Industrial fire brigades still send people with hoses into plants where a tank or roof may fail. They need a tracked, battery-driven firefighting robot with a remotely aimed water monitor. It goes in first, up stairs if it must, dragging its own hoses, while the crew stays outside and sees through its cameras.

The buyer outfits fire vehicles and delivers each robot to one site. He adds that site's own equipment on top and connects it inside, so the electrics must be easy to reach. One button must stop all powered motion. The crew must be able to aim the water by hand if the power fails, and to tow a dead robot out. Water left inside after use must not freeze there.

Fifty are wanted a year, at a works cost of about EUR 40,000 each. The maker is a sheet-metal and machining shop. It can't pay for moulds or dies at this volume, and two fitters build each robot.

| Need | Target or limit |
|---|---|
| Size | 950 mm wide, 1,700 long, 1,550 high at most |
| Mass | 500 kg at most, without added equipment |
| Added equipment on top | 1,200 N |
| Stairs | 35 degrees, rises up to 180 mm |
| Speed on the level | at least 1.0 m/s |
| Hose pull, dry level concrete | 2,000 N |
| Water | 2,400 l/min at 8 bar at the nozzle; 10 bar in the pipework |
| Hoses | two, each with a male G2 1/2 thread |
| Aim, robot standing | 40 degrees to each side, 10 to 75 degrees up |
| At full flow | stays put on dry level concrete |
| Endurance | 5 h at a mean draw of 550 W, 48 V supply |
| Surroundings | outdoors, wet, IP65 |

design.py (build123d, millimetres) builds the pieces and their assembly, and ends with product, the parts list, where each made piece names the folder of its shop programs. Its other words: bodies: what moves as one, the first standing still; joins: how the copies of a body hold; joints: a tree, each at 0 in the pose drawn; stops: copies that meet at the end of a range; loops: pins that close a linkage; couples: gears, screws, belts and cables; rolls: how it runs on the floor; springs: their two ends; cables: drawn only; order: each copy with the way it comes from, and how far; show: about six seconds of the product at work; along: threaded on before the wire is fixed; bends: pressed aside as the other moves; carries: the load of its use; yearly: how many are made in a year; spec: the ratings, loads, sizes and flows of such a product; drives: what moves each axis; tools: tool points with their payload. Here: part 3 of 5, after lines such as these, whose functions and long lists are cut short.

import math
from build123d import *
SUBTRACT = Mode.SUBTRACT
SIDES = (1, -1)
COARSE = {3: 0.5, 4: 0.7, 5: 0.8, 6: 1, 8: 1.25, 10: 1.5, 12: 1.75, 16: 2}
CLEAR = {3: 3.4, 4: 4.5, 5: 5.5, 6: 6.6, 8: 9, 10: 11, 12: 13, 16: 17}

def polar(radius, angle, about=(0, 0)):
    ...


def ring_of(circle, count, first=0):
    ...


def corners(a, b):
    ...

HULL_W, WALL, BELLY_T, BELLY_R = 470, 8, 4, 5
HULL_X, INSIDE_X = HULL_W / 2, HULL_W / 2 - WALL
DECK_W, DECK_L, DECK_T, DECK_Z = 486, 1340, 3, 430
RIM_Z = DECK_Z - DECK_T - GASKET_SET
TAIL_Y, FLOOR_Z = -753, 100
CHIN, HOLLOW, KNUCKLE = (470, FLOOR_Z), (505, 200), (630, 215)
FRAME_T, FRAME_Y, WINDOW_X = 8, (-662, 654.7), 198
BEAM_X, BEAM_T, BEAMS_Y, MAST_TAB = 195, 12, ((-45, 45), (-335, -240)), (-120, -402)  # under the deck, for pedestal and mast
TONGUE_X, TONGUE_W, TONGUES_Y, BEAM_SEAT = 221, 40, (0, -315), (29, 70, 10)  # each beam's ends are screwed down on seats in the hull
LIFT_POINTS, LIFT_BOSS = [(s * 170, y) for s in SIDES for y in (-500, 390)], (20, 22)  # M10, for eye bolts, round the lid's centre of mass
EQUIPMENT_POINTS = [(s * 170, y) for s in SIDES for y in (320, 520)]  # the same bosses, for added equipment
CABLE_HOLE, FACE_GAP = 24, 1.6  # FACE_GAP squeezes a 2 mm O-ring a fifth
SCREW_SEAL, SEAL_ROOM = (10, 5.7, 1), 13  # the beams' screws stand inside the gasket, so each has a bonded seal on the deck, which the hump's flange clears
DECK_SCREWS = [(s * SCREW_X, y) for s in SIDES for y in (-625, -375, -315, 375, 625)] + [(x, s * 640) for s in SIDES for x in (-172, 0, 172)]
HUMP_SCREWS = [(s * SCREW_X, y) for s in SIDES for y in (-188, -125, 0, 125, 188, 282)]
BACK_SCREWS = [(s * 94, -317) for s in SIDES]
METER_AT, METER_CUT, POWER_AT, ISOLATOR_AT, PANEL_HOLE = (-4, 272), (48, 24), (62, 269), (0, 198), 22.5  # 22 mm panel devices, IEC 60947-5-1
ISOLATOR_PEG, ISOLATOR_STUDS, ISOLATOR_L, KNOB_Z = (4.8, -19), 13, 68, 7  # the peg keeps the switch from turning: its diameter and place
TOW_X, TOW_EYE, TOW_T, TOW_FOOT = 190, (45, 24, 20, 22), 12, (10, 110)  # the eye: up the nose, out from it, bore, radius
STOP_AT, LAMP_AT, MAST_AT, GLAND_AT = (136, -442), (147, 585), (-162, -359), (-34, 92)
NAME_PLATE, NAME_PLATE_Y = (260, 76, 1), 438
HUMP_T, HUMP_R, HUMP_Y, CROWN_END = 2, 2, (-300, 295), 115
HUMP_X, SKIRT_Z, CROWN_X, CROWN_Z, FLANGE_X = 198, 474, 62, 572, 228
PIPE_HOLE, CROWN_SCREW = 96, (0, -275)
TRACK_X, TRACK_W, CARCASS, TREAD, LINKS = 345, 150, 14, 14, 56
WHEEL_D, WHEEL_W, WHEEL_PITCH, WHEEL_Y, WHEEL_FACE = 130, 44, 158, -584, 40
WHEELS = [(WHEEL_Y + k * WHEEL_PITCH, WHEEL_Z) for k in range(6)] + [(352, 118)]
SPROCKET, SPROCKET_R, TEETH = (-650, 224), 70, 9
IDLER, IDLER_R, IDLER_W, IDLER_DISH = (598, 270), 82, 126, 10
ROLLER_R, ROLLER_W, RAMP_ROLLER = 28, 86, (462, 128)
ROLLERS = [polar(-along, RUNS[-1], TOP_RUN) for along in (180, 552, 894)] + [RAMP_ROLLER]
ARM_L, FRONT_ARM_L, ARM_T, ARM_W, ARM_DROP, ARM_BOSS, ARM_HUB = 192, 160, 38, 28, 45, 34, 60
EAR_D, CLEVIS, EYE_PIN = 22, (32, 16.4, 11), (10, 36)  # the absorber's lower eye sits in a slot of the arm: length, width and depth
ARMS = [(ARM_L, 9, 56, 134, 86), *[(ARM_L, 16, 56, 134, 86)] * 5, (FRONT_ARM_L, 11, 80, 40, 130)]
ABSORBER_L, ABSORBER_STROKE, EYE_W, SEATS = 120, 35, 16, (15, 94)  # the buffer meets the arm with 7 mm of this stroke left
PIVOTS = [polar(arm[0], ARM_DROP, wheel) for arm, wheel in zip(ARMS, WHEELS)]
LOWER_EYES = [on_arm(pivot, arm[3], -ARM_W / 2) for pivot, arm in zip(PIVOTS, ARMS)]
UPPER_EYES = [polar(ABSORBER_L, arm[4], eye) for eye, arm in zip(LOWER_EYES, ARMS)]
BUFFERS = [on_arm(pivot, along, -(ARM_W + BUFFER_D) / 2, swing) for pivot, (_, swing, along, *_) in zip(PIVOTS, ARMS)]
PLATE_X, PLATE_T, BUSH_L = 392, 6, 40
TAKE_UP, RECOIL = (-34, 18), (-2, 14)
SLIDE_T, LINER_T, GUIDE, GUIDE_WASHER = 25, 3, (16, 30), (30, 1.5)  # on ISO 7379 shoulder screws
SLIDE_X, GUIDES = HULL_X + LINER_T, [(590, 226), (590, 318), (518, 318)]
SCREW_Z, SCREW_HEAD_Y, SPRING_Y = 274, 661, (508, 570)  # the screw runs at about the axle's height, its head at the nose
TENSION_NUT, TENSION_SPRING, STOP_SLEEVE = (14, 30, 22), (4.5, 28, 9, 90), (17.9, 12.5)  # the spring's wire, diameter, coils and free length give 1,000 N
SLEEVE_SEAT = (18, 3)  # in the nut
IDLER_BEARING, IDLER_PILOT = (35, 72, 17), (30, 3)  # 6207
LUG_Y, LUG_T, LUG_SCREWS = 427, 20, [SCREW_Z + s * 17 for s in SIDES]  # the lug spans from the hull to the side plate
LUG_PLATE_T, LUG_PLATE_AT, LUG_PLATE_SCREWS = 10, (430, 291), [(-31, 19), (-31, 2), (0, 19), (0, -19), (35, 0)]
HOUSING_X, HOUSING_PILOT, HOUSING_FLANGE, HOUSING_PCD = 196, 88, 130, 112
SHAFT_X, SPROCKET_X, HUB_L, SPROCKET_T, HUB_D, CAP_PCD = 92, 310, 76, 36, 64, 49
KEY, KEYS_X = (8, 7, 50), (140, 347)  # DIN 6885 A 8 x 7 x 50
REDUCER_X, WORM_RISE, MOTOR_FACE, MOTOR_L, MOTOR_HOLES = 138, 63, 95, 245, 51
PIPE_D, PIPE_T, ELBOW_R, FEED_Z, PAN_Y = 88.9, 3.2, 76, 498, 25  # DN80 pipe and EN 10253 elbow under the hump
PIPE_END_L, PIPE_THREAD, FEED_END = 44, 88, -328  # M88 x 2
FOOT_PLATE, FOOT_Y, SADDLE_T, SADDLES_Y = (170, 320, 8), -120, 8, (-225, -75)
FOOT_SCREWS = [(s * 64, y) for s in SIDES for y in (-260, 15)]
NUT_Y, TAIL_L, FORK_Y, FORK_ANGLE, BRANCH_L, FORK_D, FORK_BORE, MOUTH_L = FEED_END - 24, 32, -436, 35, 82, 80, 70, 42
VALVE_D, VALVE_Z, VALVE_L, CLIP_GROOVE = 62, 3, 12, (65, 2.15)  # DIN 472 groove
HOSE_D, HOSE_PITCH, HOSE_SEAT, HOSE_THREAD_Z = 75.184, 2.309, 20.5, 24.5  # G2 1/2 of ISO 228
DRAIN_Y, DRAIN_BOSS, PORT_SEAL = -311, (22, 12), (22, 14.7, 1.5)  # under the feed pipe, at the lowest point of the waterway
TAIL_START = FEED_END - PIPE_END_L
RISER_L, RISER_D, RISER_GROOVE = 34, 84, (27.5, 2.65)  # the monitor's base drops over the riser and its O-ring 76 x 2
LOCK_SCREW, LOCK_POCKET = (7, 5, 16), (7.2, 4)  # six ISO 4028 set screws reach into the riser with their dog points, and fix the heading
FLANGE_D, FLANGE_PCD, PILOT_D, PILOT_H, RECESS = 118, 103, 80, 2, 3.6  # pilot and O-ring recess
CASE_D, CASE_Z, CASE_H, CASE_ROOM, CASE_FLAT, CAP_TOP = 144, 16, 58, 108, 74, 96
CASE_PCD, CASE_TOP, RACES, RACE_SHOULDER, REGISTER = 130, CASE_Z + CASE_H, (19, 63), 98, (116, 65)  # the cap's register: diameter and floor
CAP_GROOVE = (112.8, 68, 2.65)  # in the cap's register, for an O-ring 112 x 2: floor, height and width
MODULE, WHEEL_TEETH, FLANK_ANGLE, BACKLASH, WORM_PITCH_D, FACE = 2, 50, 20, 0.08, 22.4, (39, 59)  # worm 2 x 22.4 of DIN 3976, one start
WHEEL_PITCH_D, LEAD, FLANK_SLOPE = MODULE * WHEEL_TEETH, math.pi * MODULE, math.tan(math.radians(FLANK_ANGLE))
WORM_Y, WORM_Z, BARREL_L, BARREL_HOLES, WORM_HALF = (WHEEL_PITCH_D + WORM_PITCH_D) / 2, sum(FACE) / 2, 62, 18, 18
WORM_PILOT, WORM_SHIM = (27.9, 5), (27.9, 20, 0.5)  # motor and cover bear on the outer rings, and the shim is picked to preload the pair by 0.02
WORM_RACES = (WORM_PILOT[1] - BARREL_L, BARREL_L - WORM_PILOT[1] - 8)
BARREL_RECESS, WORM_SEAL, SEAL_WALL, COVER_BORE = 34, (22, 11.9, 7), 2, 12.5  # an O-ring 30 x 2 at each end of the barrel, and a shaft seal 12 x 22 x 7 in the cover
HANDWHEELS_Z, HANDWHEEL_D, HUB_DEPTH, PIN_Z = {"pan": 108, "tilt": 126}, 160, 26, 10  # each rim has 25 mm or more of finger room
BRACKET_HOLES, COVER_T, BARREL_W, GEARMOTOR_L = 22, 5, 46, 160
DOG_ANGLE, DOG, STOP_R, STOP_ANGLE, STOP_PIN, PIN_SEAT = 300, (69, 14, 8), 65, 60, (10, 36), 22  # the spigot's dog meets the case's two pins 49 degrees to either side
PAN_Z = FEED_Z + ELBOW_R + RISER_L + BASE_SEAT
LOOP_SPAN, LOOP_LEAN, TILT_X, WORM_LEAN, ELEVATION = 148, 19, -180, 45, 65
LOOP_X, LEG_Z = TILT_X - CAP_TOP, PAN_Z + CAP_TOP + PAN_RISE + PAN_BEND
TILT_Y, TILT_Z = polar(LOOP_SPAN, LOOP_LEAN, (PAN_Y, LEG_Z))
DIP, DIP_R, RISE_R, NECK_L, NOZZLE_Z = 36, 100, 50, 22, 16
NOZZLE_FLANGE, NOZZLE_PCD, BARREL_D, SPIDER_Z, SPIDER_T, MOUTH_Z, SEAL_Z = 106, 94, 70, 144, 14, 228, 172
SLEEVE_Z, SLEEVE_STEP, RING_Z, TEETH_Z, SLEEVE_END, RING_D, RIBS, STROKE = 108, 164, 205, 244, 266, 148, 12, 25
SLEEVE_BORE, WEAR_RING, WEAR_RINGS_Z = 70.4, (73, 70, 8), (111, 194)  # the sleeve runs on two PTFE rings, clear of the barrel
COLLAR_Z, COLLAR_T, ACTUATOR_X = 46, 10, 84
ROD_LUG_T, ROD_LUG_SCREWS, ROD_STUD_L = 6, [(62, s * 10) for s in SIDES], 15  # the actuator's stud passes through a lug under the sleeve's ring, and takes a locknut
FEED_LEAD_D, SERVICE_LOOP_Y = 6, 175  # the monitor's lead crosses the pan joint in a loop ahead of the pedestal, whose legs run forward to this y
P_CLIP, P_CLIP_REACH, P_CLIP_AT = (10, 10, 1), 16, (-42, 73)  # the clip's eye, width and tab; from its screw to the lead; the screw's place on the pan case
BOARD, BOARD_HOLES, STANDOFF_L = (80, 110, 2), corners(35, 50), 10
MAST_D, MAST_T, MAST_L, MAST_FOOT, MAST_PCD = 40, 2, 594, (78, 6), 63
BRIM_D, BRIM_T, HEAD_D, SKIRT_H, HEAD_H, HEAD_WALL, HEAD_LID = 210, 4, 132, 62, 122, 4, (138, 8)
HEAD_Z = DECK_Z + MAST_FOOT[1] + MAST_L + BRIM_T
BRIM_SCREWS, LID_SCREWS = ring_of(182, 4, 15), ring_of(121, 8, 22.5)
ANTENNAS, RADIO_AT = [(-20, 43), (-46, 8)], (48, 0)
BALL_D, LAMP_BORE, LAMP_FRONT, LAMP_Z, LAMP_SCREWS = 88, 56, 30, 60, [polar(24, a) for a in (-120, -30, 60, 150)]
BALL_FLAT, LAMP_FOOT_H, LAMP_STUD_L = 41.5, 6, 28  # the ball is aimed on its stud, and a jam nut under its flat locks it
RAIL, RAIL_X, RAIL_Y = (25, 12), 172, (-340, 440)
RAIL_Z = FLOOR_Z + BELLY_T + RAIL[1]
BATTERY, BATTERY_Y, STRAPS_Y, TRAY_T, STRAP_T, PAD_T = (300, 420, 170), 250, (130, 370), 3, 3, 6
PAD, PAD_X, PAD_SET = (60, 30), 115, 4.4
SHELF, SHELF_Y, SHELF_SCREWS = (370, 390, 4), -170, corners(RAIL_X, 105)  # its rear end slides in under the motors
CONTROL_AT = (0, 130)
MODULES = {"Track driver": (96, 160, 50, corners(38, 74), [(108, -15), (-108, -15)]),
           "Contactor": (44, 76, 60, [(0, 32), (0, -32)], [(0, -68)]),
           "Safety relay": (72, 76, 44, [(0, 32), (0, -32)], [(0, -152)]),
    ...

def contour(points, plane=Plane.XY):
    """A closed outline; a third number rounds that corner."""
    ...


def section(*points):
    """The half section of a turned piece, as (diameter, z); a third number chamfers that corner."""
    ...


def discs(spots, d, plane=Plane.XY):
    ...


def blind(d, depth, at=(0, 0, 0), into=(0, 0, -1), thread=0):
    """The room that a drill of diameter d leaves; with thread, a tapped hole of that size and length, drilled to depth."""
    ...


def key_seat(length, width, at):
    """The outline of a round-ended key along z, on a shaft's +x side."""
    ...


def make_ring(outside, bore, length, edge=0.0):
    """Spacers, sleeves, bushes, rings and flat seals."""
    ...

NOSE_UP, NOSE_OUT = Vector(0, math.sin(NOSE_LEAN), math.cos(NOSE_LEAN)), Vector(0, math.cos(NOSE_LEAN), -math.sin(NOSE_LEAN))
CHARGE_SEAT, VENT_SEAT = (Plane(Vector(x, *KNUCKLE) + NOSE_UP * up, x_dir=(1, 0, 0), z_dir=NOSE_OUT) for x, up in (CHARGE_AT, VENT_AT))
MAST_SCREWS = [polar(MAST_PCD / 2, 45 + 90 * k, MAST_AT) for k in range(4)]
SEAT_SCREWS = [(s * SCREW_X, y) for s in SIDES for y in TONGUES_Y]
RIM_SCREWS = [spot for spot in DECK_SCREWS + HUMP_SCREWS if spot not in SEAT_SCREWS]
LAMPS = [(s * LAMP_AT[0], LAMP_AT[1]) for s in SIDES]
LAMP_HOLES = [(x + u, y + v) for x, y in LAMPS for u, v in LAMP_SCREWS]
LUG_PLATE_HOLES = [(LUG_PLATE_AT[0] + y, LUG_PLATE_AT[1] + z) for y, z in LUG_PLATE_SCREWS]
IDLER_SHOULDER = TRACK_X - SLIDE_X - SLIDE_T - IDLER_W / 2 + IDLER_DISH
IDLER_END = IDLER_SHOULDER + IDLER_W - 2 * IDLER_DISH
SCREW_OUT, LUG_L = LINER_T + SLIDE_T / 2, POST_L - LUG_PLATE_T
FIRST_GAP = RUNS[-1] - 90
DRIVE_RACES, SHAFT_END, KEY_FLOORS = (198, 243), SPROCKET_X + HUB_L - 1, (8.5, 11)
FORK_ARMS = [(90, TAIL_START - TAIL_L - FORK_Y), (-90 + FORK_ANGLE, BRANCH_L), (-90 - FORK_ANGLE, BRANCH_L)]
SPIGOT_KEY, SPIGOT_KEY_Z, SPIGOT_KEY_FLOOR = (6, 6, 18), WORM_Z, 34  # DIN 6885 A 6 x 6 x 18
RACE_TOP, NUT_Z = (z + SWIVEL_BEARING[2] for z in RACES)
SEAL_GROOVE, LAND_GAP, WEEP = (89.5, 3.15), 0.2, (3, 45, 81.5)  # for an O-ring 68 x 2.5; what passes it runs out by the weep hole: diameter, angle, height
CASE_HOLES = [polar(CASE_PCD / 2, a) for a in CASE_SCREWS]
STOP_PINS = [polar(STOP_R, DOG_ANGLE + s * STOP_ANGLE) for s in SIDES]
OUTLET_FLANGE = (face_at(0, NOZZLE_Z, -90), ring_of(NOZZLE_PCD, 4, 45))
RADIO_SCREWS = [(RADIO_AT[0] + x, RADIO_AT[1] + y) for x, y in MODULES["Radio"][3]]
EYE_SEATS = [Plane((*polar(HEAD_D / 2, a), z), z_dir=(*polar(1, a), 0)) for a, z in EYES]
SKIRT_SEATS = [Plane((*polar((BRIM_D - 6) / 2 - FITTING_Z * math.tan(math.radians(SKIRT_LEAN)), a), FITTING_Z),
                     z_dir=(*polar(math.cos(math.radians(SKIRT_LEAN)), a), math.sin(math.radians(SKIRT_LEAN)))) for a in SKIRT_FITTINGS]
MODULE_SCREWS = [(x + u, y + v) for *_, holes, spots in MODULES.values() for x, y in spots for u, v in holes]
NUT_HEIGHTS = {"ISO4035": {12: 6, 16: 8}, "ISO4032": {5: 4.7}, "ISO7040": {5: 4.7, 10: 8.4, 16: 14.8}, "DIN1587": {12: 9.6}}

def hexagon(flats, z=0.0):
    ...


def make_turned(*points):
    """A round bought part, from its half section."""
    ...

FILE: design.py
def make_track_motor():
    """Flange at z = 0; the brake and the encoder are under the end cap."""
    with BuildPart() as motor:
        revolve(section((0, -3), (90, -3), (90, 0), (120, 0), (120, 175), (114, 175), (114, 180), (120, 180), (120, MOTOR_L, 8), (0, MOTOR_L)), Axis.Z)
        extrude(contour([(*p, 12) for p in corners(65, 65)]), 12, dir=(0, 0, 1))
        with Locations((0, 0, 140)):
            Box(150, 50, 50)
        extrude(contour([(-60, -30), (-80, -30), (-80, 30), (-60, 30)]), MOTOR_L, both=True, mode=SUBTRACT)
        revolve(section((0, -3), (19.1, -3), (19.1, 29.9), (71, 29.9), (71, 150.1), (19.1, 150.1), (19.1, 221), (0, 221)), Axis.Z, mode=SUBTRACT)
        extrude(discs(corners(MOTOR_HOLES, MOTOR_HOLES), CLEAR[8]), 12, mode=SUBTRACT)
    return motor.part


def make_track_rotor():
    with BuildPart() as rotor:
        revolve(section((0, -40), (19, -40, 0.5), (19, 30), (70, 30), (70, 150), (19, 150), (19, 220), (0, 220)), Axis.Z)
        extrude(key_seat(30, 6, (6, 0, -22)), 6)
    return rotor.part


def make_gearmotor():
    """Planetary gearmotor with brake and encoder, 42 across; its flange at z = 0, its pilot bears on the worm's outer ring."""
    d, length = WORM_PILOT
    with BuildPart() as motor:
        revolve(section((0, -length), (d, -length, 0.3), (d, 0), (42, 0), (42, 48), (40, 48), (40, 50), (42, 50), (42, GEARMOTOR_L, 3), (0, GEARMOTOR_L)), Axis.Z)
        extrude(contour([(*p, 4) for p in corners(22.5, 22.5)]), 4, dir=(0, 0, 1))
        revolve(section((0, -length), (20, -length), (20, -1), (8.1, -1), (8.1, 9.9), (20.2, 9.9), (20.2, 20.1), (0, 20.1)), Axis.Z, mode=SUBTRACT)
        extrude(discs(corners(BARREL_HOLES, BARREL_HOLES), CLEAR[4]), 4, mode=SUBTRACT)
    return motor.part


def make_gearmotor_shaft():
    with BuildPart() as shaft:
        revolve(section((0, 0.3 - WORM_PILOT[1]), (8, 0.3 - WORM_PILOT[1]), (8, 10), (20, 10), (20, 20), (0, 20)), Axis.Z)
        Box(7, 2.95, WORM_PILOT[1] + 4.5, align=(Align.CENTER, Align.CENTER, Align.MAX))
    return shaft.part


def make_handwheel(folded_grip, turn, rim):
    """Two spokes, with a grip that folds into one of them; the cross pin lies at turn to the spokes."""
    r = HANDWHEEL_D / 2
    with BuildPart() as wheel:
        revolve(contour([(r - 17, 34 - rim, 6), (r, 34 - rim, 7), (r, 34, 7), (r - 17, 34, 6)], Plane.XZ), Axis.Z)
        revolve(section((0, 0), (30, 0, 1), (34, 28, 2), (0, 28)), Axis.Z)
        extrude(contour([(-r + 10, -13), (0, -19), (r - 10, -13), (r - 10, 13), (0, 19), (-r + 10, 13)], Plane.XY.offset(17)), 11, dir=(0, 0, 1))
        grip = Plane((r - 12, 0, 34), z_dir=(-1, 0, 0)) if folded_grip else Plane((r - 14, 0, 26), z_dir=(0, 0, 1))
        add(grip * make_turned((0, 0), (15, 0), (16, 18), (22, 88, 3), (0, 88)))
        extrude(discs([(0, 0)], 12), HUB_DEPTH + 0.5, mode=SUBTRACT)
        extrude(Rot(0, 0, -turn) * discs([(0, PIN_Z)], 4, Plane.YZ), 20, both=True, mode=SUBTRACT)
    return wheel.part


PAN_WHEEL_TURN, TILT_WHEEL_TURN, ACTUATOR_Z = -25, 150, COLLAR_Z + COLLAR_T


def make_actuator():
    with BuildPart() as case:
        with BuildSketch():
            with Locations((15, 0)):
                SlotOverall(68, 38)
        extrude(amount=32)
        revolve(section((0, 0), (26, 0), (26, 114, 1.5), (17, 114), (17, 122, 1), (0, 122)), Axis.Z)
        extrude(discs([(30, 0)], 35), 106)
        extrude(discs([(0, 0)], 10.1, Plane.XY.offset(60)), 70, mode=SUBTRACT)
        extrude(discs([(0, 0)], 13, Plane.XY.offset(60)), STROKE + 8, mode=SUBTRACT)
        extrude(discs([(0, 0)], 6), 14, mode=SUBTRACT)
    return case.part


ROD_L = RING_Z - ROD_LUG_T - ACTUATOR_Z


def make_actuator_rod():
    """A spanner holds it by its flats while its nut is tightened."""
    with BuildPart() as rod:
        revolve(section((0, 60), (12.9, 60), (12.9, 68), (10, 68), (10, ROD_L), (5, ROD_L), (5, ROD_L + ROD_STUD_L, 0.5), (0, ROD_L + ROD_STUD_L)), Axis.Z)
        with Locations(*((0, s * 5, ROD_L - 9) for s in SIDES)):
            Box(10, 2, 7, mode=SUBTRACT)
    return rod.part


def make_gauge():
    with BuildPart() as gauge:
        revolve(section((0, -10), (14, -10), (14, 0), (12, 0), (12, 24), (52, 24, 2), (52, 44), (57, 44), (57, 51, 1.5), (49, 51), (49, 48), (0, 48)), Axis.Z)
        extrude(hexagon(19), 10)
    return gauge.part


def make_drain_cock():
    with BuildPart() as cock:
        revolve(section((0, -10), (14, -10), (14, 0), (13, 0), (13, 24), (9, 24), (9, 32), (0, 32)), Axis.Z)
        extrude(hexagon(19), 7)
        with Locations((0, 9, 16)):
            Box(26, 8, 5)
    return cock.part


def make_drain_valve():
    """A spring holds it open until the water's pressure shuts it."""
    with BuildPart() as valve:
        revolve(section((0, -10), (14, -10), (14, 0), (12, 0), (12, 8), (5, 8), (5, 4), (0, 4)), Axis.Z)
        extrude(hexagon(19) - discs([(0, 0)], 5), 6)
    return valve.part


def make_lock_screw():
    dog, reach, length = LOCK_SCREW
    with BuildPart() as screw:
        revolve(section((0, 0), (dog, 0), (dog, reach), (10, reach, 0.6), (10, length, 0.6), (0, length)), Axis.Z)
        extrude(hexagon(5, length), -4, mode=SUBTRACT)
    return screw.part


def make_wear_ring():
    outside, bore, width = WEAR_RING
    with BuildPart() as ring:
        add(make_ring(outside, bore, width))
        with Locations((outside / 2, 0, width / 2)):
            Box(10, 3, 2 * width, rotation=(30, 0, 0), mode=SUBTRACT)
    return ring.part


def make_feed_plug():
    """Angled; its coupling ring screws onto the socket."""
    with BuildPart() as plug:
        revolve(section((20, 3), (26, 3), (26, 15), (21, 15), (21, 36, 3), (0, 36), (0, 12), (20, 12)), Axis.Z)
        extrude(discs([(0, PLUG_OUT[2])], 15, Plane.YZ), PLUG_OUT[0])
    return plug.part


def make_cable_clip():
    """A steel band in a rubber sleeve, drawn shut on the lead; its screw stands at the origin."""
    d, width, t = P_CLIP
    eye = (-P_CLIP_REACH, d / 2)
    with BuildPart() as clip:
        with BuildSketch():
            Circle(width / 2)
            Rectangle(P_CLIP_REACH, width, align=(Align.MAX, Align.CENTER))
            Circle(CLEAR[4] / 2, mode=SUBTRACT)
        extrude(amount=t)
        extrude(discs([eye], d, Plane.XZ), width / 2, both=True)
        extrude(discs([eye], FEED_LEAD_D, Plane.XZ), width / 2, both=True, mode=SUBTRACT)
    return clip.part


def make_circlip():
    with BuildPart() as clip:
        add(make_ring(CLIP_GROOVE[0] - 0.1, VALVE_D - 6, 2))
        extrude(contour([(0, 0), polar(50, -8), polar(50, 8)]), 3, both=True, mode=SUBTRACT)
    return clip.part


def make_valve_seat():
    bore, ledge = VALVE_D - 10, Plane.XY.offset(7.5)
    with BuildPart() as seat:
        revolve(section((bore, 0), (VALVE_D + 0.08, 0, 0.5), (VALVE_D + 0.08, VALVE_L), (bore, VALVE_L)), Axis.Z)
        extrude(contour([(-26, -13), (26, -13), (26, -30), (-26, -30)], ledge) & discs([(0, 0)], bore + 2, ledge) - discs([(0, 0)], bore - 6, ledge), 2, dir=(0, 0, 1))
        extrude(discs([(FLAP_HINGE, 6)], 3.1, Plane.YZ), bore / 2 + 2, both=True, mode=SUBTRACT)
    return seat.part


FLAP_HINGE, PLUG_OUT = 5, (-30, 0, 26)


def make_valve_flap():
    with BuildPart() as flap:
        extrude(discs([(0, 0)], VALVE_D - 12.5, Plane.XY.offset(4.5)), 3)
        extrude(discs([(FLAP_HINGE, 6)], 3, Plane.YZ), VALVE_D / 2 - 3.1, both=True)
    return flap.part


def make_snap_in(bezel, cut, panel, depth):
    """A panel instrument whose catches spring out behind the panel."""
    with BuildPart() as case:
        extrude(contour([(*p, 2) for p in corners(bezel[0] / 2, bezel[1] / 2)]), 2.5, dir=(0, 0, 1))
        extrude(contour([(*p, 1) for p in corners(cut[0] / 2 - 0.2, cut[1] / 2 - 0.2)]), depth, dir=(0, 0, -1))
        for s in SIDES:
            extrude(contour([(s * (cut[0] / 2 - 1), -panel - 0.05), (s * (cut[0] / 2 + 0.5), -panel - 0.05), (s * (cut[0] / 2 - 1), -panel - 7)], Plane.XZ), 3, both=True)
        extrude(contour(corners(bezel[0] / 2 - 7, bezel[1] / 2 - 5), Plane.XY.offset(2)), 1, dir=(0, 0, 1), mode=SUBTRACT)
    return case.part


def make_isolator():
    """Battery master switch. Its neck passes through the panel from behind, where its two M10 studs are; z = 0 on the panel's face."""
    d, y = ISOLATOR_PEG
    with BuildPart() as switch:
        revolve(section((0, -48), (56, -48, 3), (56, -BELLY_T), (22, -BELLY_T), (22, KNOB_Z - 1, 0.8), (0, KNOB_Z - 1)), Axis.Z)
        extrude(discs([(0, y)], d), -BELLY_T)
        extrude(discs([(s * ISOLATOR_STUDS, 0) for s in SIDES], 10, Plane.XY.offset(-ISOLATOR_L)), 20)
        extrude(contour(corners(4, 4)), KNOB_Z + 7, dir=(0, 0, 1))
        add(blind(4, 12, (0, 0, KNOB_Z + 7), thread=10), mode=SUBTRACT)
    return switch.part


def make_isolator_knob():
    with BuildPart() as knob:
        revolve(section((CLEAR[4], 0), (33, 0, 1), (31, 13, 2), (9, 13), (9, 10), (CLEAR[4], 10)), Axis.Z)
        extrude(contour(corners(4.05, 4.05)), 7, dir=(0, 0, 1), mode=SUBTRACT)
    return knob.part


def make_module(name):
    """A cased electrical unit on a flat base."""
    width, length, height, holes, _ = MODULES[name]
    with BuildPart() as module:
        Box(width, length, 4, align=(Align.CENTER, Align.CENTER, Align.MIN))
        extrude(contour([(*p, 4) for p in corners(width / 2, holes[0][1] - 8)]), height, dir=(0, 0, 1))
        extrude(discs(holes, CLEAR[4]), 4, mode=SUBTRACT)
    return module.part


def make_battery():
    with BuildPart() as battery:
        extrude(contour([(*p, 8) for p in corners(BATTERY[0] / 2, BATTERY[1] / 2)]), BATTERY[2], dir=(0, 0, 1))
        extrude(discs([(x, 30 - BATTERY[1] / 2) for x in (-40, 40)], 22), BATTERY[2] + 14)
    return battery.part


def make_head_fitting(d, proud, sunk=1.5):
    """A camera or sensor with a 16 mm barrel, a bezel and a sunk window."""
    return make_turned((0, -22), (16, -22), (16, 0), (d, 0), (d, proud, 1), (0.7 * d, proud), (0.65 * d, proud - sunk), (0, proud - sunk + 0.5))


# ================================================================ where every copy stands, what holds it and how it goes in
# Every screw and stud without a locknut is set with medium thread lock, which also seals those that pass into the hull, the head and the boxes.
# Posts, drive housings, standoffs, panel devices and antennas are bedded in sealant. Neither is listed as a join
# Keys in their P9 seats, shaft seals and clinched standoffs are tight by their own oversize, but are drawn at their nominal sizes
places, bodies, joins, joints, stops, couples, loops, springs, drives, order = {}, {"frame": []}, [], [], [], [], [], [], [], []

UP, DOWN, FORWARD, BACK, RIGHT, LEFT = (0, 0, 1), (0, 0, -1), (0, 1, 0), (0, -1, 0), (1, 0, 0), (-1, 0, 0)
FLIP, RING_SEAT = Rot(180, 0, 0), (PILOT_H + RECESS) / 2


def fit(piece, *spots, body="frame"):
    """Places copies of a piece on a body, and gives their names."""
    names = [f"{piece}-{len(places.get(piece, [])) + k + 1}" for k in range(len(spots))]
    places.setdefault(piece, []).extend(spots)
    bodies.setdefault(body, []).extend(names)
    return names


def step(copies, way=None, travel=0, **more):
    return {"put": list(copies), **({"from": list(way), "travel": travel} if way else {}), **more}


def group(name, steps):
    return {"group": name, "steps": steps}


def join(kind, a, *others):
    joins.extend([a, other, kind] for other in others)


def joint(name, kind, on, at, axis, **more):
    """Each joint moves the body of its own name."""
    joints.append({"name": name, "type": kind, "on": on, "moves": name, "at": list(at), "axis": list(axis), **more})
    return name


def point(place, x=0, y=0, z=0):
    return [round(v, 3) for v in (place * Pos(x, y, z)).position]


def way(place, x=0, y=0, z=0):
    return [round(v, 5) for v in (place * Pos(x, y, z)).position - place.position]


def side(s, x, spot, facing=1):
    """On side s, x from the middle, with z outward (or inward) and the piece's x forward."""
    return Plane((s * x, *spot), x_dir=FORWARD, z_dir=(s * facing, 0, 0)).location


def flat(s, x, t, spot=(0, 0)):
    """A piece drawn in the side view, t thick, whose inner face is x from the middle."""
    return Plane((x if s > 0 else -x - t, *spot), x_dir=FORWARD, z_dir=RIGHT).location


def at_holes(place, spots, z):
    return [place * Pos(x, y, z) for x, y in spots]


def bearing(name, place, inner_body, outer_body, shaft, housing):
    """Without a shaft, the inner ring slides on and is clamped from the end."""
    rings = fit(f"{name} inner ring", place, body=inner_body) + fit(f"{name} outer ring", place, body=outer_body)
    if shaft:
        join("press", shaft, rings[0])
    join("press", housing, rings[1])
    return rings


def tub():
    [belly], walls = fit("Hull belly", Location()), fit("Hull side", *(flat(s, INSIDE_X, WALL) for s in SIDES))
    rails, [frame] = fit("Floor rail", *(Pos(s * RAIL_X, 0, FLOOR_Z + BELLY_T) for s in SIDES)), fit("Deck frame", Pos(0, 0, RIM_Z - FRAME_T))
    eyes = fit("Tow eye", *(Plane((s * TOW_X + TOW_T / 2, *KNUCKLE), x_dir=NOSE_UP, z_dir=LEFT).location for s in SIDES))
    seats = [fit("Beam seat", *(Pos(s * (INSIDE_X - BEAM_SEAT[0] / 2), y, DECK_Z - DECK_T - BEAM_T - BEAM_SEAT[2]) * Rot(0, 0, 90 - 90 * s) for y in TONGUES_Y)) for s in SIDES]
    join("weld", belly, *walls, *rails, frame, *eyes)  # MIG
    for wall, pair in zip(walls, seats):
        join("weld", wall, frame, *pair)
    order.extend([step([belly]), step(rails, UP, 400), step(walls[:1], RIGHT, 20), step(walls[1:], LEFT, 20), step(seats[0] + seats[1], UP, 30), step([frame], UP, 30), step(eyes, FORWARD, 30)])


def track_drive(s, hand):
    out, inward, axis = (s, 0, 0), (-s, 0, 0), side(s, 0, SPROCKET)
    turning = joint(f"{hand} sprocket", "hinge", "frame", (s * TRACK_X, *SPROCKET), LEFT)
    keyed = axis * Rot(0, 0, s * FIRST_GAP)
    motor_at = Plane((s * REDUCER_X, SPROCKET[0] + MOTOR_FACE, SPROCKET[1] + WORM_RISE), x_dir=UP, z_dir=FORWARD).location
    rotor = joint(f"{hand} rotor", "hinge", "frame", point(motor_at), FORWARD)
    [housing], [shaft] = fit("Drive housing", axis), fit("Drive shaft", keyed, body=turning)
    inner, outer = (bearing("Drive bearing", axis * Pos(0, 0, z), turning, "frame", shaft, housing) for z in DRIVE_RACES)
    seal = fit("Shaft seal", axis * Pos(0, 0, DRIVE_RACES[1] + 21))
    keys = fit("Shaft key", *(keyed * Pos(floor, 0, z) for z, floor in zip(KEYS_X, KEY_FLOORS)), body=turning)
    join("press", housing, *seal)
    join("press", shaft, *keys)
    [case], [wheel] = fit(f"{hand.title()} reducer", axis), fit("Reducer wheel", keyed, body=turning)
    [worm], [spindle], [motor] = fit("Reducer worm", motor_at, body=rotor), fit("Track motor rotor", motor_at, body=rotor), fit("Track motor", motor_at)
    [sprocket] = fit("Sprocket", keyed * Pos(0, 0, SPROCKET_X), body=turning)
    end = keyed * Pos(0, 0, SPROCKET_X + HUB_L)
    couples.append({"follows": rotor, "drive": turning, "ratio": 20, "between": [worm, wheel], "unit": True})
    drives.append({"joint": turning, "by": [motor, spindle], "rated": 105, "peak": 240, "speed": 900, "brake": True})
    order.extend([group(f"{hand} drive", [step([housing]), step(outer, inward, 70), step([shaft], inward, 200), step(inner, inward, 120), step(seal, out, 130), step(keys, way(keyed, x=1), 12)]),
                  step([f"@{hand} drive"], out, 160), step([case, wheel, worm], path=[[-s * 140, 0, 0], [0, 125, 0], [0, 0, 320]]),
                  step(fit("Housing bolt", *at_holes(axis, ring_of(HOUSING_PCD, 6), HULL_X + 10)), out, 45),
                  step([sprocket], out, 80), step(fit("Sprocket cap", end, body=turning), out, 10),
                  step(fit("End bolt, thread lock", end * Pos(0, 0, PLATE_T), body=turning) + fit("Cap screw M6x16", *at_holes(end, ring_of(CAP_PCD, 4, 45), PLATE_T), body=turning), out, 35)])
    later = [step([motor, spindle], path=[[0, 45, 0], [-s * 30, 0, 0], [0, 0, 260]]),
             step(fit("Motor screw", *at_holes(motor_at, corners(MOTOR_HOLES, MOTOR_HOLES), 12)), path=[[0, 345, 0], [0, 0, 250]])]
    return sprocket, later


def road_wheel(s, hand, k):
    pivot, centre, name, (length, rise, *_, lean) = PIVOTS[k], WHEELS[k], f"{hand} {k + 1}", ARMS[k]
    swing = joint(f"arm {name}", "hinge", "frame", (s * TRACK_X, *pivot), LEFT, range=[0, rise])
    spin = joint(f"wheel {name}", "hinge", swing, (s * TRACK_X, *centre), LEFT)
    strut = Plane((s * TRACK_X, *UPPER_EYES[k]), x_dir=RIGHT, z_dir=(0, *polar(-1, lean))).location
    top = joint(f"absorber {name}", "hinge", "frame", point(strut), LEFT, range=[-25, 25])
    stroke = joint(f"damper {name}", "slide", top, point(strut), way(strut, z=-1), range=[0, ABSORBER_STROKE])
    hub = side(1, s * TRACK_X, centre)
    [arm] = fit("Swing arm" if length == ARM_L else "Front arm", flat(s, TRACK_X - ARM_T / 2, ARM_T, centre) * Rot(0, 0, 180 + ARM_DROP), body=swing)
    bush, [axle] = fit("Pivot bush", side(1, s * TRACK_X - BUSH_L / 2, pivot), body=swing), fit("Wheel axle", hub, body=spin)
    join("press", arm, *bush)
    races = [bearing("Wheel bearing", hub * Pos(0, 0, z), spin, swing, axle, arm) for z in (-ARM_T / 2, 5)]
    ends = [hub * turn * Pos(0, 0, ARM_T / 2) for turn in (FLIP, Location())]
    halves, nuts = fit("Wheel disc", *ends, body=spin), fit("Dome nut, thread lock", *(end * Pos(0, 0, WHEEL_FACE) for end in ends), body=spin)
    absorber = fit("Absorber rod", strut, body=top) + fit("Absorber body", strut, body=stroke) + fit("Absorber spring", strut * Pos(0, 0, SEATS[0]), body=top)
    pin = fit("Eye pin", side(1, s * TRACK_X - EYE_PIN[1] / 2, LOWER_EYES[k]), body=swing)
    join("press", arm, *pin)
    buffer = fit("Buffer", side(s, TRACK_X - BUSH_L / 2, BUFFERS[k]))
    loops.append({"between": [stroke, swing], "at": [s * TRACK_X, *LOWER_EYES[k]], "axis": LEFT})
    springs.append({"copy": absorber[2], "from": [top, point(strut, z=SEATS[0])], "to": [stroke, point(strut, z=SEATS[1])]})
    stops.append({"joint": swing, "at": rise, "between": [arm, buffer[0]]})
    order.extend([group(f"station {name}", [step([arm]), step(bush, RIGHT, 45), step(races[0], LEFT, 20), step([axle], RIGHT, 100), step(races[1], RIGHT, 75), step(absorber, (0, *polar(1, ARM_DROP + 90)), 30), step(pin, RIGHT, 45),
                                            step(halves[:1], LEFT, 60), step(halves[1:], RIGHT, 60), step(nuts[:1], LEFT, 20), step(nuts[1:], RIGHT, 20)]), step([f"@station {name}"], (s, 0, 0), 160)])
    return spin, halves, buffer


def roller(s, hand, k):
    out, mid = (s, 0, 0), side(s, TRACK_X, ROLLERS[k])
    spin = joint(f"roller {hand} {k + 1}", "hinge", "frame", point(mid), LEFT)
    [drum], sleeve = fit("Roller", mid, body=spin), fit("Roller sleeve", mid * Pos(0, 0, 8 - ROLLER_W / 2))
    inner, outer = (bearing("Roller bearing", mid * Pos(0, 0, z), "frame", spin, None, drum) for z in (-ROLLER_W / 2, ROLLER_W / 2 - 8))
    order.extend([group(spin, [step([drum]), step(inner, (-s, 0, 0), 12), step(sleeve, out, 85), step(outer, out, 12)]), step([f"@{spin}"], out, 115)])
    return spin, drum


def tensioner(s, hand):
    """The screw turns in its lug between two pairs of locked nuts, and is reached from the nose. It sets the spring, which keeps the track taut as the arms rise;
    wound back, it draws the slide after it. The guide screws stay tight for good."""
    out, inward, foot, slide, carriage = (s, 0, 0), (-s, 0, 0), side(s, SLIDE_X + SLIDE_T, IDLER), f"{hand} tensioner", f"{hand} tension nut"

    def on_screw(y):
        return Plane((s * (HULL_X + SCREW_OUT), y, SCREW_Z), x_dir=UP, z_dir=FORWARD).location

    [plate], [axle] = fit("Idler slide", flat(s, SLIDE_X, SLIDE_T), body=slide), fit("Idler axle", foot, body=slide)
    [lug], [pad] = fit("Tension lug", Plane((s * HULL_X, LUG_Y + s * LUG_T / 2, 0), x_dir=out, z_dir=(0, -s, 0)).location), fit("Lug plate", flat(s, HULL_X + LUG_L, LUG_PLATE_T, LUG_PLATE_AT))
    join("weld", plate, axle)
    join("weld", lug, pad)
    slack, clear = {slide: RECOIL[1]}, LUG_T / 2 + 0.1
    adjuster = joint(f"{hand} tension screw", "hinge", "frame", point(on_screw(LUG_Y)), BACK, range=[360 * v / COARSE[12] for v in TAKE_UP], after=slack)
    [screw], lock = fit("Tension screw", on_screw(SCREW_HEAD_Y), body=adjuster), fit("Tension locknut", *(on_screw(LUG_Y + dy) for dy in (clear + 6, clear, -clear - 6, -clear - 12)), body=adjuster)
    joint(carriage, "slide", "frame", point(on_screw(SPRING_Y[0])), FORWARD, range=list(TAKE_UP), after=slack)
    joint(slide, "slide", carriage, point(foot), FORWARD, range=list(RECOIL))
    [nut] = fit("Tension nut", on_screw(SPRING_Y[0] - TENSION_NUT[0]), body=carriage)
    [stop], [coil] = fit("Stop sleeve", on_screw(SPRING_Y[0] - SLEEVE_SEAT[1]), body=carriage), fit("Tension spring", on_screw(SPRING_Y[0]), body=carriage)
    join("glue", nut, stop)  # retaining compound
    couples.append({"follows": carriage, "drive": adjuster, "ratio": COARSE[12] / 360, "between": [nut, screw]})
    springs.append({"copy": coil, "from": [carriage, point(on_screw(SPRING_Y[0]))], "to": [slide, point(on_screw(SPRING_Y[1]))]})
    stops.extend({"joint": slide, "at": at, "between": [plate, other]} for at, other in zip(RECOIL, (stop, nut)))
    spin, width = joint(f"{hand} idler", "hinge", slide, (s * TRACK_X, *IDLER), LEFT), IDLER_BEARING[2]
    [wheel], sleeve = fit("Idler", side(s, TRACK_X, IDLER), body=spin), fit("Idler sleeve", foot * Pos(0, 0, IDLER_SHOULDER + width), body=slide)
    inner, outer = (bearing("Idler bearing", foot * Pos(0, 0, z), slide, spin, None, wheel) for z in (IDLER_SHOULDER, IDLER_END - width))
    from_inside = {"path": [[-s * 60, 0, 0], [0, 0, 350]]}
    order.extend([step(fit("Slide liner", flat(s, HULL_X, LINER_T)), out, 190),
                  group(slide, [step([plate]), step([axle], out, 10), group(carriage, [step([nut]), step([stop], FORWARD, 10), step([coil], FORWARD, 65)]), step([f"@{carriage}"], inward, 35),
                                step([screw], FORWARD, 265), *(step([copy], BACK, 50) for copy in lock[:2]),
                                group(f"{hand} lug", [step([lug]), step([pad], out, 10)]), step([f"@{hand} lug"], BACK, 50), *(step([copy], BACK, 50) for copy in lock[2:])]),
                  step([f"@{slide}"], out, 190), step(fit("Lug screw", *(side(s, INSIDE_X, (LUG_Y, z), -1) for z in LUG_SCREWS)), **from_inside),
                  step(fit("Guide washer", *(side(s, SLIDE_X + SLIDE_T, spot) for spot in GUIDES)), out, 10), step(fit("Guide screw", *(side(s, HULL_X + GUIDE[1], spot) for spot in GUIDES)), out, 55),
                  step(fit("Guide nut", *(side(s, INSIDE_X, spot, -1) for spot in GUIDES)), **from_inside),
                  group(spin, [step([wheel]), step(inner, inward, 30), step(sleeve, out, 110), step(outer, out, 30)]), step([f"@{spin}"], out, 125),
                  step(fit("End washer", foot * Pos(0, 0, IDLER_END), body=slide), out, 20), step(fit("Idler bolt, thread lock", foot * Pos(0, 0, IDLER_END + 4), body=slide), out, 35)])
    return wheel


bends = []


def running_gear(s, hand):
    out = (s, 0, 0)
    sprocket, motor_steps = track_drive(s, hand)
    big, small = PIVOTS + BUFFERS, UPPER_EYES
    posts = [name for piece, spots in (("Pivot post", big), ("Spacer post", small), ("Roller post", ROLLERS)) for name in fit(piece, *(side(s, HULL_X, spot) for spot in spots))]
    nuts = fit("Locknut M16", *(side(s, INSIDE_X, spot, -1) for spot in big)) + fit("Locknut M10", *(side(s, INSIDE_X, spot, -1) for spot in small + ROLLERS))
    order.extend([step(posts, out, 35), step(nuts, path=[[-s * 60, 0, 0], [0, 0, 350]])])
    idler, buffers, rolling = tensioner(s, hand), [], []
    for k in range(len(WHEELS)):
        spin, halves, buffer = road_wheel(s, hand, k)
        rolling.append((spin, halves[0]))
        buffers += buffer
    rolling += [roller(s, hand, k) for k in range(len(ROLLERS))]
    spacers = (fit("Pivot spacer", *(side(s, TRACK_X + BUSH_L / 2 + 0.2, spot) for spot in big)) + fit("Post spacer", *(side(s, TRACK_X + EYE_W / 2, spot) for spot in small))
               + fit("Roller collar", *(side(s, TRACK_X + ROLLER_W / 2, spot) for spot in ROLLERS)))
    face = PLATE_X + PLATE_T
    fixings = (fit("Plate screw M10", *(side(s, face, spot) for spot in big)) + fit("Plate screw M8", *(side(s, face, spot) for spot in small + LUG_PLATE_HOLES))
               + fit("Dome nut, thread lock", *(side(s, face, spot) for spot in ROLLERS)))
    [track] = fit("Track", side(1, s * TRACK_X, (0, 0)))
    couples.extend({"follows": spin, "drive": f"{hand} sprocket", "between": [wheel, sprocket], "belt": track} for spin, wheel in [(f"{hand} idler", idler), *rolling])
    bends.append([track, idler])  # the idler draws the track taut, and lets it hang when it is wound back
    order.extend([step(buffers, out, 70), step(spacers, out, 45),
                  step([track], in_place="wound"),  # it is endless, and is levered on from the side with the idler slackened
                  step(fit("Side plate", flat(s, PLATE_X, PLATE_T)), out, 40), step(fixings, out, 30)])
    return motor_steps


def board(piece, on, face, body="frame"):
    """A board on four clinch standoffs; face is the far side of the sheet that they are pressed into."""
    posts = fit("Standoff", *at_holes(face, BOARD_HOLES, 0), body=body)
    join("press", on, *posts)
    return [step(posts, way(face, z=-1), 12)], [step(fit(piece, face * Pos(0, 0, STANDOFF_L), body=body), way(face, z=1), 60),
                                                step(fit("Board screw", *at_holes(face, BOARD_HOLES, STANDOFF_L + BOARD[2]), body=body), way(face, z=1), 15)]


def panel_device(piece, place, t, d, body="frame"):
    """A switch that goes through a panel t thick, and its nut."""
    places_ = place if isinstance(place, list) else [place]
    front = way(places_[0], z=1)
    return [step(fit(piece, *places_, body=body), front, 55), step(fit(f"Panel nut M{d}", *(p * Pos(0, 0, -t) * FLIP for p in places_), body=body), [-v for v in front], 45)]


SHELF_AT, TRAY_AT = Pos(0, SHELF_Y, RAIL_Z), Pos(0, BATTERY_Y, RAIL_Z)


def tail_panel(spot):
    return Plane((spot[0], TAIL_Y, spot[1]), x_dir=RIGHT, z_dir=BACK).location


def electrics():
    [plate] = fit("Equipment plate", SHELF_AT)
    posts, card = board("Main board", plate, SHELF_AT * Pos(*CONTROL_AT, 0))
    units = [name for piece, (*_, spots) in MODULES.items() if spots for name in fit(piece, *at_holes(SHELF_AT, spots, SHELF[2]))]
    order.extend([group("equipment", [step([plate]), *posts, *card, step(units, UP, 20), step(fit("Button screw M4x8", *at_holes(SHELF_AT, MODULE_SCREWS, SHELF[2] + 4)), UP, 70)]),
                  step(["@equipment"], path=[[0, 0, 5], [0, 100, 0], [0, 0, 330]]), step(fit("Cap screw M6x12", *at_holes(SHELF_AT, SHELF_SCREWS, SHELF[2])), UP, 330)])
    straps = fit("Battery strap", *(Pos(0, y, RAIL_Z + TRAY_T) for y in STRAPS_Y))
    pads = fit("Battery pad", *(Pos(s * PAD_X, y, RAIL_Z + TRAY_T + BATTERY[2] + PAD_SET - PAD_T) for y in STRAPS_Y for s in SIDES))
    padded = []
    for strap, pair in zip(straps, (pads[:2], pads[2:])):
        join("glue", strap, *pair)
        padded += [group(f"padded {strap}", [step([strap]), step(pair, DOWN, 10)]), step([f"@padded {strap}"], UP, 330)]
    order.extend([step(fit("Battery tray", TRAY_AT), UP, 330), step(fit("Battery", TRAY_AT * Pos(0, 0, TRAY_T)), UP, 330), *padded,
                  step(fit("Button screw M6x16", *(Pos(s * RAIL_X, y, RAIL_Z + TRAY_T + STRAP_T) for s in SIDES for y in STRAPS_Y)), UP, 25)])


def tail_controls():
    meter = fit("Battery gauge", tail_panel(METER_AT))
    join("snap", "Hull belly-1", *meter)
    order.append(step(meter, BACK, 35))
    master = tail_panel(ISOLATOR_AT)
    order.extend([step(fit("Isolator switch", master), path=[[0, 160, 0], [0, 0, 300]]), step(fit("Panel nut M22", master), BACK, 20),
                  step(fit("Isolator knob", master * Pos(0, 0, KNOB_Z)), BACK, 15), step(fit("Box screw", master * Pos(0, 0, KNOB_Z + 10)), BACK, 20)])
    for piece, place in (("Power button", tail_panel(POWER_AT)), ("Charge socket", CHARGE_SEAT.location), ("Vent", VENT_SEAT.location)):
        switch, nut = panel_device(piece, place, BELLY_T, 22)
        order.extend([switch, step(nut["put"], path=[way(place, z=-45), [-place.position.X / 2, -math.copysign(110, place.position.Y), 0], [0, 0, 300]])])


def gland(place, t, body="frame"):
    return [step(fit("Gland M16", place, body=body), way(place, z=1), 15), step(fit("Gland nut", place * Pos(0, 0, -t) * FLIP, body=body), way(place, z=-1), 15)]


HEAD = Pos(*MAST_AT, HEAD_Z)


def mast():
    [foot], [tube], [base] = fit("Mast foot", Pos(*MAST_AT, DECK_Z)), fit("Mast tube", Pos(*MAST_AT, DECK_Z + MAST_FOOT[1])), fit("Head base", HEAD * Pos(0, 0, -BRIM_T))
    grommet = fit("Mast grommet", HEAD)
    join("weld", tube, foot, base)
    join("press", base, *grommet)
    [shell], [lid] = fit("Head shell", HEAD), fit("Head lid", HEAD * Pos(0, 0, HEAD_H))
    top = HEAD * Pos(0, 0, HEAD_H + HEAD_LID[1])
    fittings = list(zip(("Rear camera", "Side camera", "Front camera", "Thermal camera", "Gas sensor", "Heat sensor"), EYE_SEATS + SKIRT_SEATS))
    eyes = [(fit(piece, HEAD * seat.location)[0], way(seat.location, z=1)) for piece, seat in fittings]
    join("glue", shell, *(name for name, _ in eyes))  # silicone sealant
    aerials = fit("Video antenna", top * Pos(*ANTENNAS[0], 0)) + fit("Control antenna", top * Pos(*ANTENNAS[1], 0)) + fit("Satellite antenna", top)
    order.extend([group("mast", [step([foot]), step([tube], UP, 20), step([base], UP, 10), step(grommet, UP, 20), step(fit("Radio", HEAD * Pos(*RADIO_AT, 0)), UP, 10),
                                 step(fit("Button screw M4x8", *at_holes(HEAD, RADIO_SCREWS, 4)), UP, 40), step(fit("Brim O-ring", HEAD * Pos(0, 0, FACE_GAP / 2)), UP, 40),
                                 step([shell], UP, 40), *(step([name], out, 40) for name, out in eyes),
                                 step(fit("Button screw M4x10", *(p * FLIP for p in at_holes(HEAD, BRIM_SCREWS, -BRIM_T))), DOWN, 20), step(fit("Lid O-ring", HEAD * Pos(0, 0, HEAD_H - FACE_GAP / 2)), UP, 10),
                                 step([lid], UP, 10), step(fit("Lid screw", *at_holes(top, LID_SCREWS, 0)), UP, 20), step(aerials, UP, 15)]),
                  step(fit("Foot O-ring", Pos(*MAST_AT, DECK_Z + FACE_GAP / 2)), UP, 10), step(["@mast"], UP, 20),
                  *(step(fit("Button screw M6x20", Pos(x, y, DECK_Z + MAST_FOOT[1])), path=[[0, 0, 400], [4 * (x - MAST_AT[0]), 4 * (y - MAST_AT[1]), 0], [0, 0, 560]]) for x, y in MAST_SCREWS)])


def rim_screws(spots, t):
    return fit("Deck screw", *(Pos(*spot, DECK_Z + t) for spot in spots if spot not in SEAT_SCREWS))


def deck():
    """It lifts off as one lid once the screws round its rim are out: by two people after the monitor is taken off, or whole by four eye bolts in place of the plugs at LIFT_POINTS."""
    top, under = Pos(0, 0, DECK_Z), Pos(0, 0, DECK_Z - DECK_T - BEAM_T)
    [sheet], plate = fit("Deck", top * Pos(0, 0, -DECK_T)), fit("Name plate", top * Pos(0, NAME_PLATE_Y, 0))
    beams, grommet = fit("Front beam", under) + fit("Rear beam", under), fit("Mast grommet", under * Pos(*MAST_AT, 0) * FLIP)
    bosses, rings = fit("Lifting boss", *at_holes(top, LIFT_POINTS + EQUIPMENT_POINTS, -DECK_T - LIFT_BOSS[1])), fit("Stop ring", *at_holes(Location(), RIM_SCREWS, RIM_Z))
    join("weld", sheet, *beams, *bosses)  # MIG, watertight all round
    join("glue", "Deck frame-1", *rings)
    join("press", beams[1], *grommet)
    join("glue", sheet, *plate)
    centres = [Plane((x, y, DECK_Z + LAMP_Z), x_dir=DOWN, z_dir=FORWARD).location for x, y in LAMPS]
    balls, leds = fit("Lamp ball", *centres), fit("Lamp module", *(c * Pos(0, 0, 10) for c in centres))
    jam_nuts = fit("Lamp nut", *at_holes(top, LAMPS, LAMP_Z - BALL_FLAT - NUT_HEIGHTS["ISO4035"][16]))
    for ball, led in zip(balls, leds):
        join("glue", ball, led)  # silicone sealant
    order.extend([step(fit("Deck gasket", Pos(0, 0, RIM_Z)), UP, 10), step(rings, UP, 10),
                  group("deck", [step([sheet]), step(beams + bosses, DOWN, 10), step(fit("Lifting plug", *at_holes(top, LIFT_POINTS + EQUIPMENT_POINTS, 0)), UP, 15), step(grommet, DOWN, 20),
                                 step(plate, UP, 5), *panel_device("Stop button", top * Pos(*STOP_AT, 0), DECK_T, 22),
                                 *gland(top * Pos(*GLAND_AT, 0), DECK_T), step(fit("Foot O-ring", *at_holes(top, LAMPS, FACE_GAP / 2)), UP, 10),
                                 step(fit("Lamp foot", *at_holes(top, LAMPS, 0)), UP, 10), step(fit("Lamp screw", *at_holes(top, LAMP_HOLES, 4)), UP, 15),
                                 step(jam_nuts, UP, 30), step(balls, UP, 20), step(leds, FORWARD, 25)]),
                  step(["@deck"], UP, 70), step(rim_screws(DECK_SCREWS, 0), UP, 35),
                  step(fit("Screw seal", *at_holes(top, SEAT_SCREWS, 0)), UP, 5), step(fit("Beam screw", *at_holes(top, SEAT_SCREWS, SCREW_SEAL[2])), UP, 35)])


def along(y, facing=BACK):
    return Plane((0, y, FEED_Z), x_dir=UP, z_dir=facing).location


def port(piece, face, body):
    """A fitting that screws into a faced boss, on a bonded seal."""
    return [step(fit("Bonded seal", face, body=body), way(face, z=1), 5), step(fit(piece, face * Pos(0, 0, PORT_SEAL[2]), body=body), way(face, z=1), 15)]


def pipework():
    elbow_at, top = Pos(0, PAN_Y - ELBOW_R, FEED_Z + ELBOW_R), Pos(0, 0, DECK_Z)
    [foot], saddles = fit("Pedestal foot", top * Pos(0, FOOT_Y, 0)), fit("Saddle", *(Pos(0, y + SADDLE_T / 2, FEED_Z) * Rot(90, 0, 0) for y in SADDLES_Y))
    [pipe], [elbow] = fit("Feed pipe", along(PAN_Y - ELBOW_R)), fit("Feed elbow", elbow_at)
    ends = fit("Pipe end", along(FEED_END)) + fit("Riser end", Pos(0, PAN_Y, FEED_Z + ELBOW_R))
    sump = Pos(0, DRAIN_Y, FEED_Z - PIPE_D / 2 + PIPE_T - DRAIN_BOSS[1])
    boss = fit("Drain boss", sump)
    join("weld", foot, *saddles)  # TIG
    join("weld", pipe, elbow, ends[0], *saddles, *boss)
    join("weld", elbow, ends[1])
    order.extend([group("feed pipe", [step([pipe]), step([elbow], FORWARD, 10), step(ends[:1], BACK, 10), step(ends[1:], UP, 10), step(saddles, DOWN, 50), step([foot], DOWN, 10),
                                      step(boss, DOWN, 10), *port("Drain valve", sump * FLIP, "frame")]),
                  step(["@feed pipe"], UP, 40), step(fit("Pedestal screw", *at_holes(top, FOOT_SCREWS, FOOT_PLATE[2])), UP, 35)])
    [shell], [back], [front] = (fit(f"Hump {part}", Location()) for part in ("shell", "back", "front"))
    join("weld", shell, back, front)
    order.extend([group("hump", [step([shell]), step([back], BACK, 10), step([front], FORWARD, 20), *panel_device("Feed socket", FEED_SOCKET, HUMP_T, 22),
                                 step(fit("Deck screw", Pos(*CROWN_SCREW, CROWN_Z)), UP, 15), step(fit("Crown nut", Pos(*CROWN_SCREW, CROWN_Z - HUMP_T) * FLIP), DOWN, 15)]),  # for the hump's earth strap
                  step(["@hump"], UP, 200),
                  step(rim_screws(HUMP_SCREWS + BACK_SCREWS, HUMP_T), UP, 35)])
    [tail], nut, [fork] = fit("Union tail", along(TAIL_START)), fit("Union nut", along(NUT_Y)), fit("Twin inlet", Pos(0, FORK_Y, FEED_Z))
    steps, valves = [step([tail]), step(nut, BACK, 45), step([fork], BACK, 10)], []
    join("weld", tail, fork)
    for mouth_at, hand in zip(MOUTHS, ("right", "left")):
        out, seat_at = way(mouth_at, z=1), mouth_at * Pos(0, 0, VALVE_Z)
        [mouth], [seat], [flap] = fit("Inlet mouth", mouth_at), fit("Check valve seat", seat_at), fit("Check valve flap", seat_at, body=f"{hand} check valve")
        joint(f"{hand} check valve", "hinge", "frame", point(seat_at, 0, FLAP_HINGE, 6), way(seat_at, x=1), range=[0, 80], holds_by="load")
        join("weld", fork, mouth)
        join("press", mouth, seat)
        steps.append(step([mouth], out, 10))
        gasket = fit("Hose gasket", mouth_at * Pos(0, 0, HOSE_SEAT))
        join("snap", mouth, *gasket)
        valves += [step([seat, flap], out, 42), step(fit("Circlip", seat_at * Pos(0, 0, VALVE_L + 0.1)), out, 30), step(gasket, out, 25)]
    order.extend([group("inlet", [*steps, *valves, step(fit("Face O-ring", along(TAIL_START - RING_SEAT)), FORWARD, 30)]), step(["@inlet"], BACK, 30),
                  step(fit("Riser O-ring", Pos(0, PAN_Y, FEED_Z + ELBOW_R + RISER_GROOVE[0] + RISER_GROOVE[1] / 2)), UP, 10)])


MOUTHS = [Plane((*polar(BRANCH_L, a, (0, FORK_Y)), FEED_Z), x_dir=(*polar(1, a + 90), 0), z_dir=(*polar(1, a), 0)).location for a, _ in FORK_ARMS[1:]]
PAN, FEED_SOCKET = Pos(0, PAN_Y, PAN_Z), Pos(*GLAND_AT, CROWN_Z) * Rot(0, 0, -90)  # the socket's key points the plug's outlet forward
TILT = Plane((TILT_X, TILT_Y, TILT_Z), x_dir=(0, *polar(1, -WORM_LEAN)), z_dir=LEFT).location
PAN_ELBOW, LOOP = PAN * Pos(0, 0, CAP_TOP) * Rot(90, 0, 0), Pos(LOOP_X, PAN_Y, LEG_Z) * Rot(LOOP_LEAN, 0, 0)
TILT_ELBOW = Pos(0, TILT_Y, TILT_Z) * Rot(ELEVATION, 0, 0)
NOZZLE = TILT_ELBOW * Rot(-90, 0, 0)


def worm_place(at, hand):
    return at * Plane((0, WORM_Y, WORM_Z), x_dir=FORWARD, z_dir=(hand, 0, 0)).location

def swivel(name, at, inner, hand, clock, handwheel_turn):
    """A swivel joint with its worm drive. The spigot and the wheel are on the body inner; the case, the worm and the motor on the pan link."""
    up, keyed = way(at, z=1), at * Rot(0, 0, clock)
    worm_at = worm_place(at, hand)
    toward_wheel, toward_motor = way(worm_at, z=1), way(worm_at, z=-1)
    spin = joint(f"{name} worm", "hinge", "pan", point(worm_at), toward_wheel)
    [spigot], [case], [cap] = fit("Spigot", keyed, body=inner), fit(f"{name.title()} worm case", at, body="pan"), fit("Swivel cap", at, body="pan")
    lower, upper = (bearing("Swivel bearing", at * Pos(0, 0, z), inner, "pan", None, seat) for z, seat in zip(RACES, (case, cap)))
    key, [wheel] = fit("Spigot key", keyed * Pos(SPIGOT_KEY_FLOOR, 0, SPIGOT_KEY_Z), body=inner), fit("Worm wheel", keyed, body=inner)
    dog_at = keyed * Rot(0, 0, DOG_ANGLE)
    dog, pins = fit("Stop dog", dog_at, body=inner), fit("Stop pin", *at_holes(at, STOP_PINS, CASE_Z + PIN_SEAT - STOP_PIN[1]), body="pan")
    join("weld", spigot, *dog)  # TIG
    join("press", spigot, *key)
    join("press", case, *pins)
    spacers = fit("Wheel spacer", *(at * Pos(0, 0, z) for z in (RACE_TOP, FACE[1])), body=inner)
    [worm], hub_z = fit({"pan": "Worm", "tilt": "Long worm"}[name], worm_at, body=spin), HANDWHEELS_Z[name]
    races = [bearing("Worm bearing", worm_at * Pos(0, 0, z), spin, "pan", worm, case) for z in WORM_RACES]
    motor_at, cover_at = worm_at * Pos(0, 0, -BARREL_L) * FLIP, worm_at * Pos(0, 0, BARREL_L)
    motor = fit(f"{name.title()} gearmotor", motor_at, body="pan") + fit(f"{name.title()} gearmotor shaft", motor_at, body=spin)
    [crank], pin = fit(f"{name.title()} handwheel", worm_at * Pos(0, 0, hub_z) * Rot(0, 0, handwheel_turn), body=spin), fit("Cross pin", worm_at * Pos(-15, 0, hub_z + PIN_Z) * Rot(0, 90, 0), body=spin)
    join("press", pin[0], worm, crank)
    [cover], seal = fit("Worm cover", cover_at, body="pan"), fit("Worm seal", cover_at * Pos(0, 0, COVER_T - SEAL_WALL - WORM_SEAL[2]), body="pan")
    join("press", cover, *seal)
    motor_ring, cover_ring = fit("Barrel O-ring", *(end * Pos(0, 0, -FACE_GAP / 2) for end in (motor_at, cover_at)), body="pan")
    couples.append({"follows": spin, "drive": name, "ratio": -hand * WHEEL_TEETH, "between": [worm, wheel]})
    drives.append({"joint": name, "by": motor, "rated": 60, "peak": 70, "speed": {"pan": 24, "tilt": 10}[name], "brake": True})  # the motor's brake holds the worm, and slips under the handwheel
    holes = corners(BARREL_HOLES, BARREL_HOLES)
    stack = [step(fit("Face O-ring", at * Pos(0, 0, -RING_SEAT), body=inner), up, 10),
             group(f"{name} spigot", [step([spigot]), step(dog, way(dog_at, x=1), 10)]), step([f"@{name} spigot"], up, 10),
             step(fit("Cap screw M6x16", *at_holes(keyed, ring_of(FLANGE_PCD, 6, 30), 8), body=inner), up, 25),
             group(f"{name} case", [step([case]), step(pins, way(at, z=-1), 25)]), step([f"@{name} case"], up, 100),
             step(lower, up, 85), step(spacers[:1], up, 65), step(key, path=[way(keyed, x=8), way(at, z=60)]), step([wheel], up, 65), step(spacers[1:], up, 40), step(upper, up, 40),
             step(fit("Ring nut", at * Pos(0, 0, NUT_Z), body=inner), up, 25), step(fit("Swivel O-ring", at * Pos(0, 0, SEAL_GROOVE[0] + SEAL_GROOVE[1] / 2), body=inner), up, 12),
             step([worm], toward_wheel, 130, lead=LEAD, at=point(worm_at)), step(races[0], toward_motor, 20), step(races[1], toward_wheel, hub_z - 15),
             group(f"{name} cap", [step([cap]), step(fit("Cap O-ring", at * Pos(0, 0, CAP_GROOVE[1] + CAP_GROOVE[2] / 2), body="pan"), way(at, z=-1), 10)]),
             step([f"@{name} cap"], up, 40), step(fit("Face O-ring", at * Pos(0, 0, CAP_TOP + RING_SEAT), body="pan"), up, 10)]
    drive = [step([motor_ring], toward_motor, 10), step(motor, toward_motor, 15), step(fit("Cap screw M4x12", *at_holes(motor_at, holes, 4), body="pan"), toward_motor, 18),
             step(fit("Worm shim", cover_at * Pos(0, 0, -WORM_PILOT[1]), body="pan"), toward_wheel, hub_z - 25), step([cover_ring], toward_wheel, hub_z - 25),
             group(f"{name} cover", [step([cover]), step(seal, toward_motor, 12)]), step([f"@{name} cover"], toward_wheel, hub_z - 25),
             step(fit("Cap screw M4x12", *at_holes(cover_at, holes, COVER_T), body="pan"), toward_wheel, 15)]
    screws = [step(fit("Case screw", at * Pos(x, y, CASE_Z) * FLIP, body="pan"), path=[way(at, z=-95), way(at, 6 * x, 6 * y)]) for x, y in CASE_HOLES]
    return stack + drive, screws, [step([crank], toward_wheel, 35), step(pin, path=[way(worm_at, x=-34), way(worm_at, z=-20), way(worm_at, x=-60)])]


def nozzle():
    out, back, rod_at = way(NOZZLE, z=1), way(NOZZLE, z=-1), NOZZLE * Pos(ACTUATOR_X, 0, ACTUATOR_Z)
    [barrel], [spider] = fit("Nozzle barrel", NOZZLE, body="tilt"), fit("Spider", NOZZLE * Pos(0, 0, SPIDER_Z), body="tilt")
    join("press", barrel, spider)
    actuator = fit("Nozzle actuator", rod_at, body="tilt") + fit("Nozzle actuator rod", rod_at, body="sleeve")
    joint("sleeve", "slide", "tilt", point(NOZZLE, z=RING_Z), out, range=[0, STROKE])
    drives.append({"joint": "sleeve", "by": actuator, "rated": 400, "peak": 600, "speed": 5, "brake": True})
    grubs = [NOZZLE * Plane((0, s * (BARREL_D / 2 - 0.075 + 6), COLLAR_Z + COLLAR_T / 2), z_dir=(0, s, 0)).location for s in SIDES]
    lug_at = NOZZLE * Pos(0, 0, RING_Z - ROD_LUG_T)
    return [group("barrel", [step([barrel]), step([spider], back, 150)]),
            step(fit("Face O-ring", NOZZLE * Pos(0, 0, NOZZLE_Z - RING_SEAT), body="tilt"), out, 10), step(["@barrel"], out, 10),
            step(fit("Cap screw M6x16", *at_holes(NOZZLE, OUTLET_FLANGE[1], NOZZLE_Z + 7), body="tilt"), out, 25),
            step(fit("Actuator collar", NOZZLE * Pos(0, 0, COLLAR_Z), body="tilt"), out, 260), *(step(fit("Set screw M5", p, body="tilt"), way(p, z=1), 12) for p in grubs),
            step(fit("Sleeve O-ring", NOZZLE * Pos(0, 0, SEAL_Z + 1.325), body="tilt"), out, 130),
            group("sleeve", [step(fit("Nozzle sleeve", NOZZLE, body="sleeve")), *(step(fit("Wear ring", NOZZLE * Pos(0, 0, z + 0.1), body="sleeve"), to, 75) for z, to in zip(WEAR_RINGS_Z, (back, out))),
                             step(fit("Actuator lug", lug_at, body="sleeve"), way(NOZZLE, x=1), 25),
                             step(fit("Cap screw M4x16", *(p * FLIP for p in at_holes(lug_at, ROD_LUG_SCREWS, 0)), body="sleeve"), back, 20),
                             step(actuator, back, 20), step(fit("Locknut M5", NOZZLE * Pos(ACTUATOR_X, 0, RING_Z) * Rot(0, 0, 30), body="sleeve"), out, 15)]), step(["@sleeve"], out, 200),
            step(fit("Cap screw M6x20", NOZZLE * Pos(ACTUATOR_X, 0, COLLAR_Z) * FLIP, body="tilt"), back, 28), step(fit("Baffle", NOZZLE, body="tilt"), out, 130)]
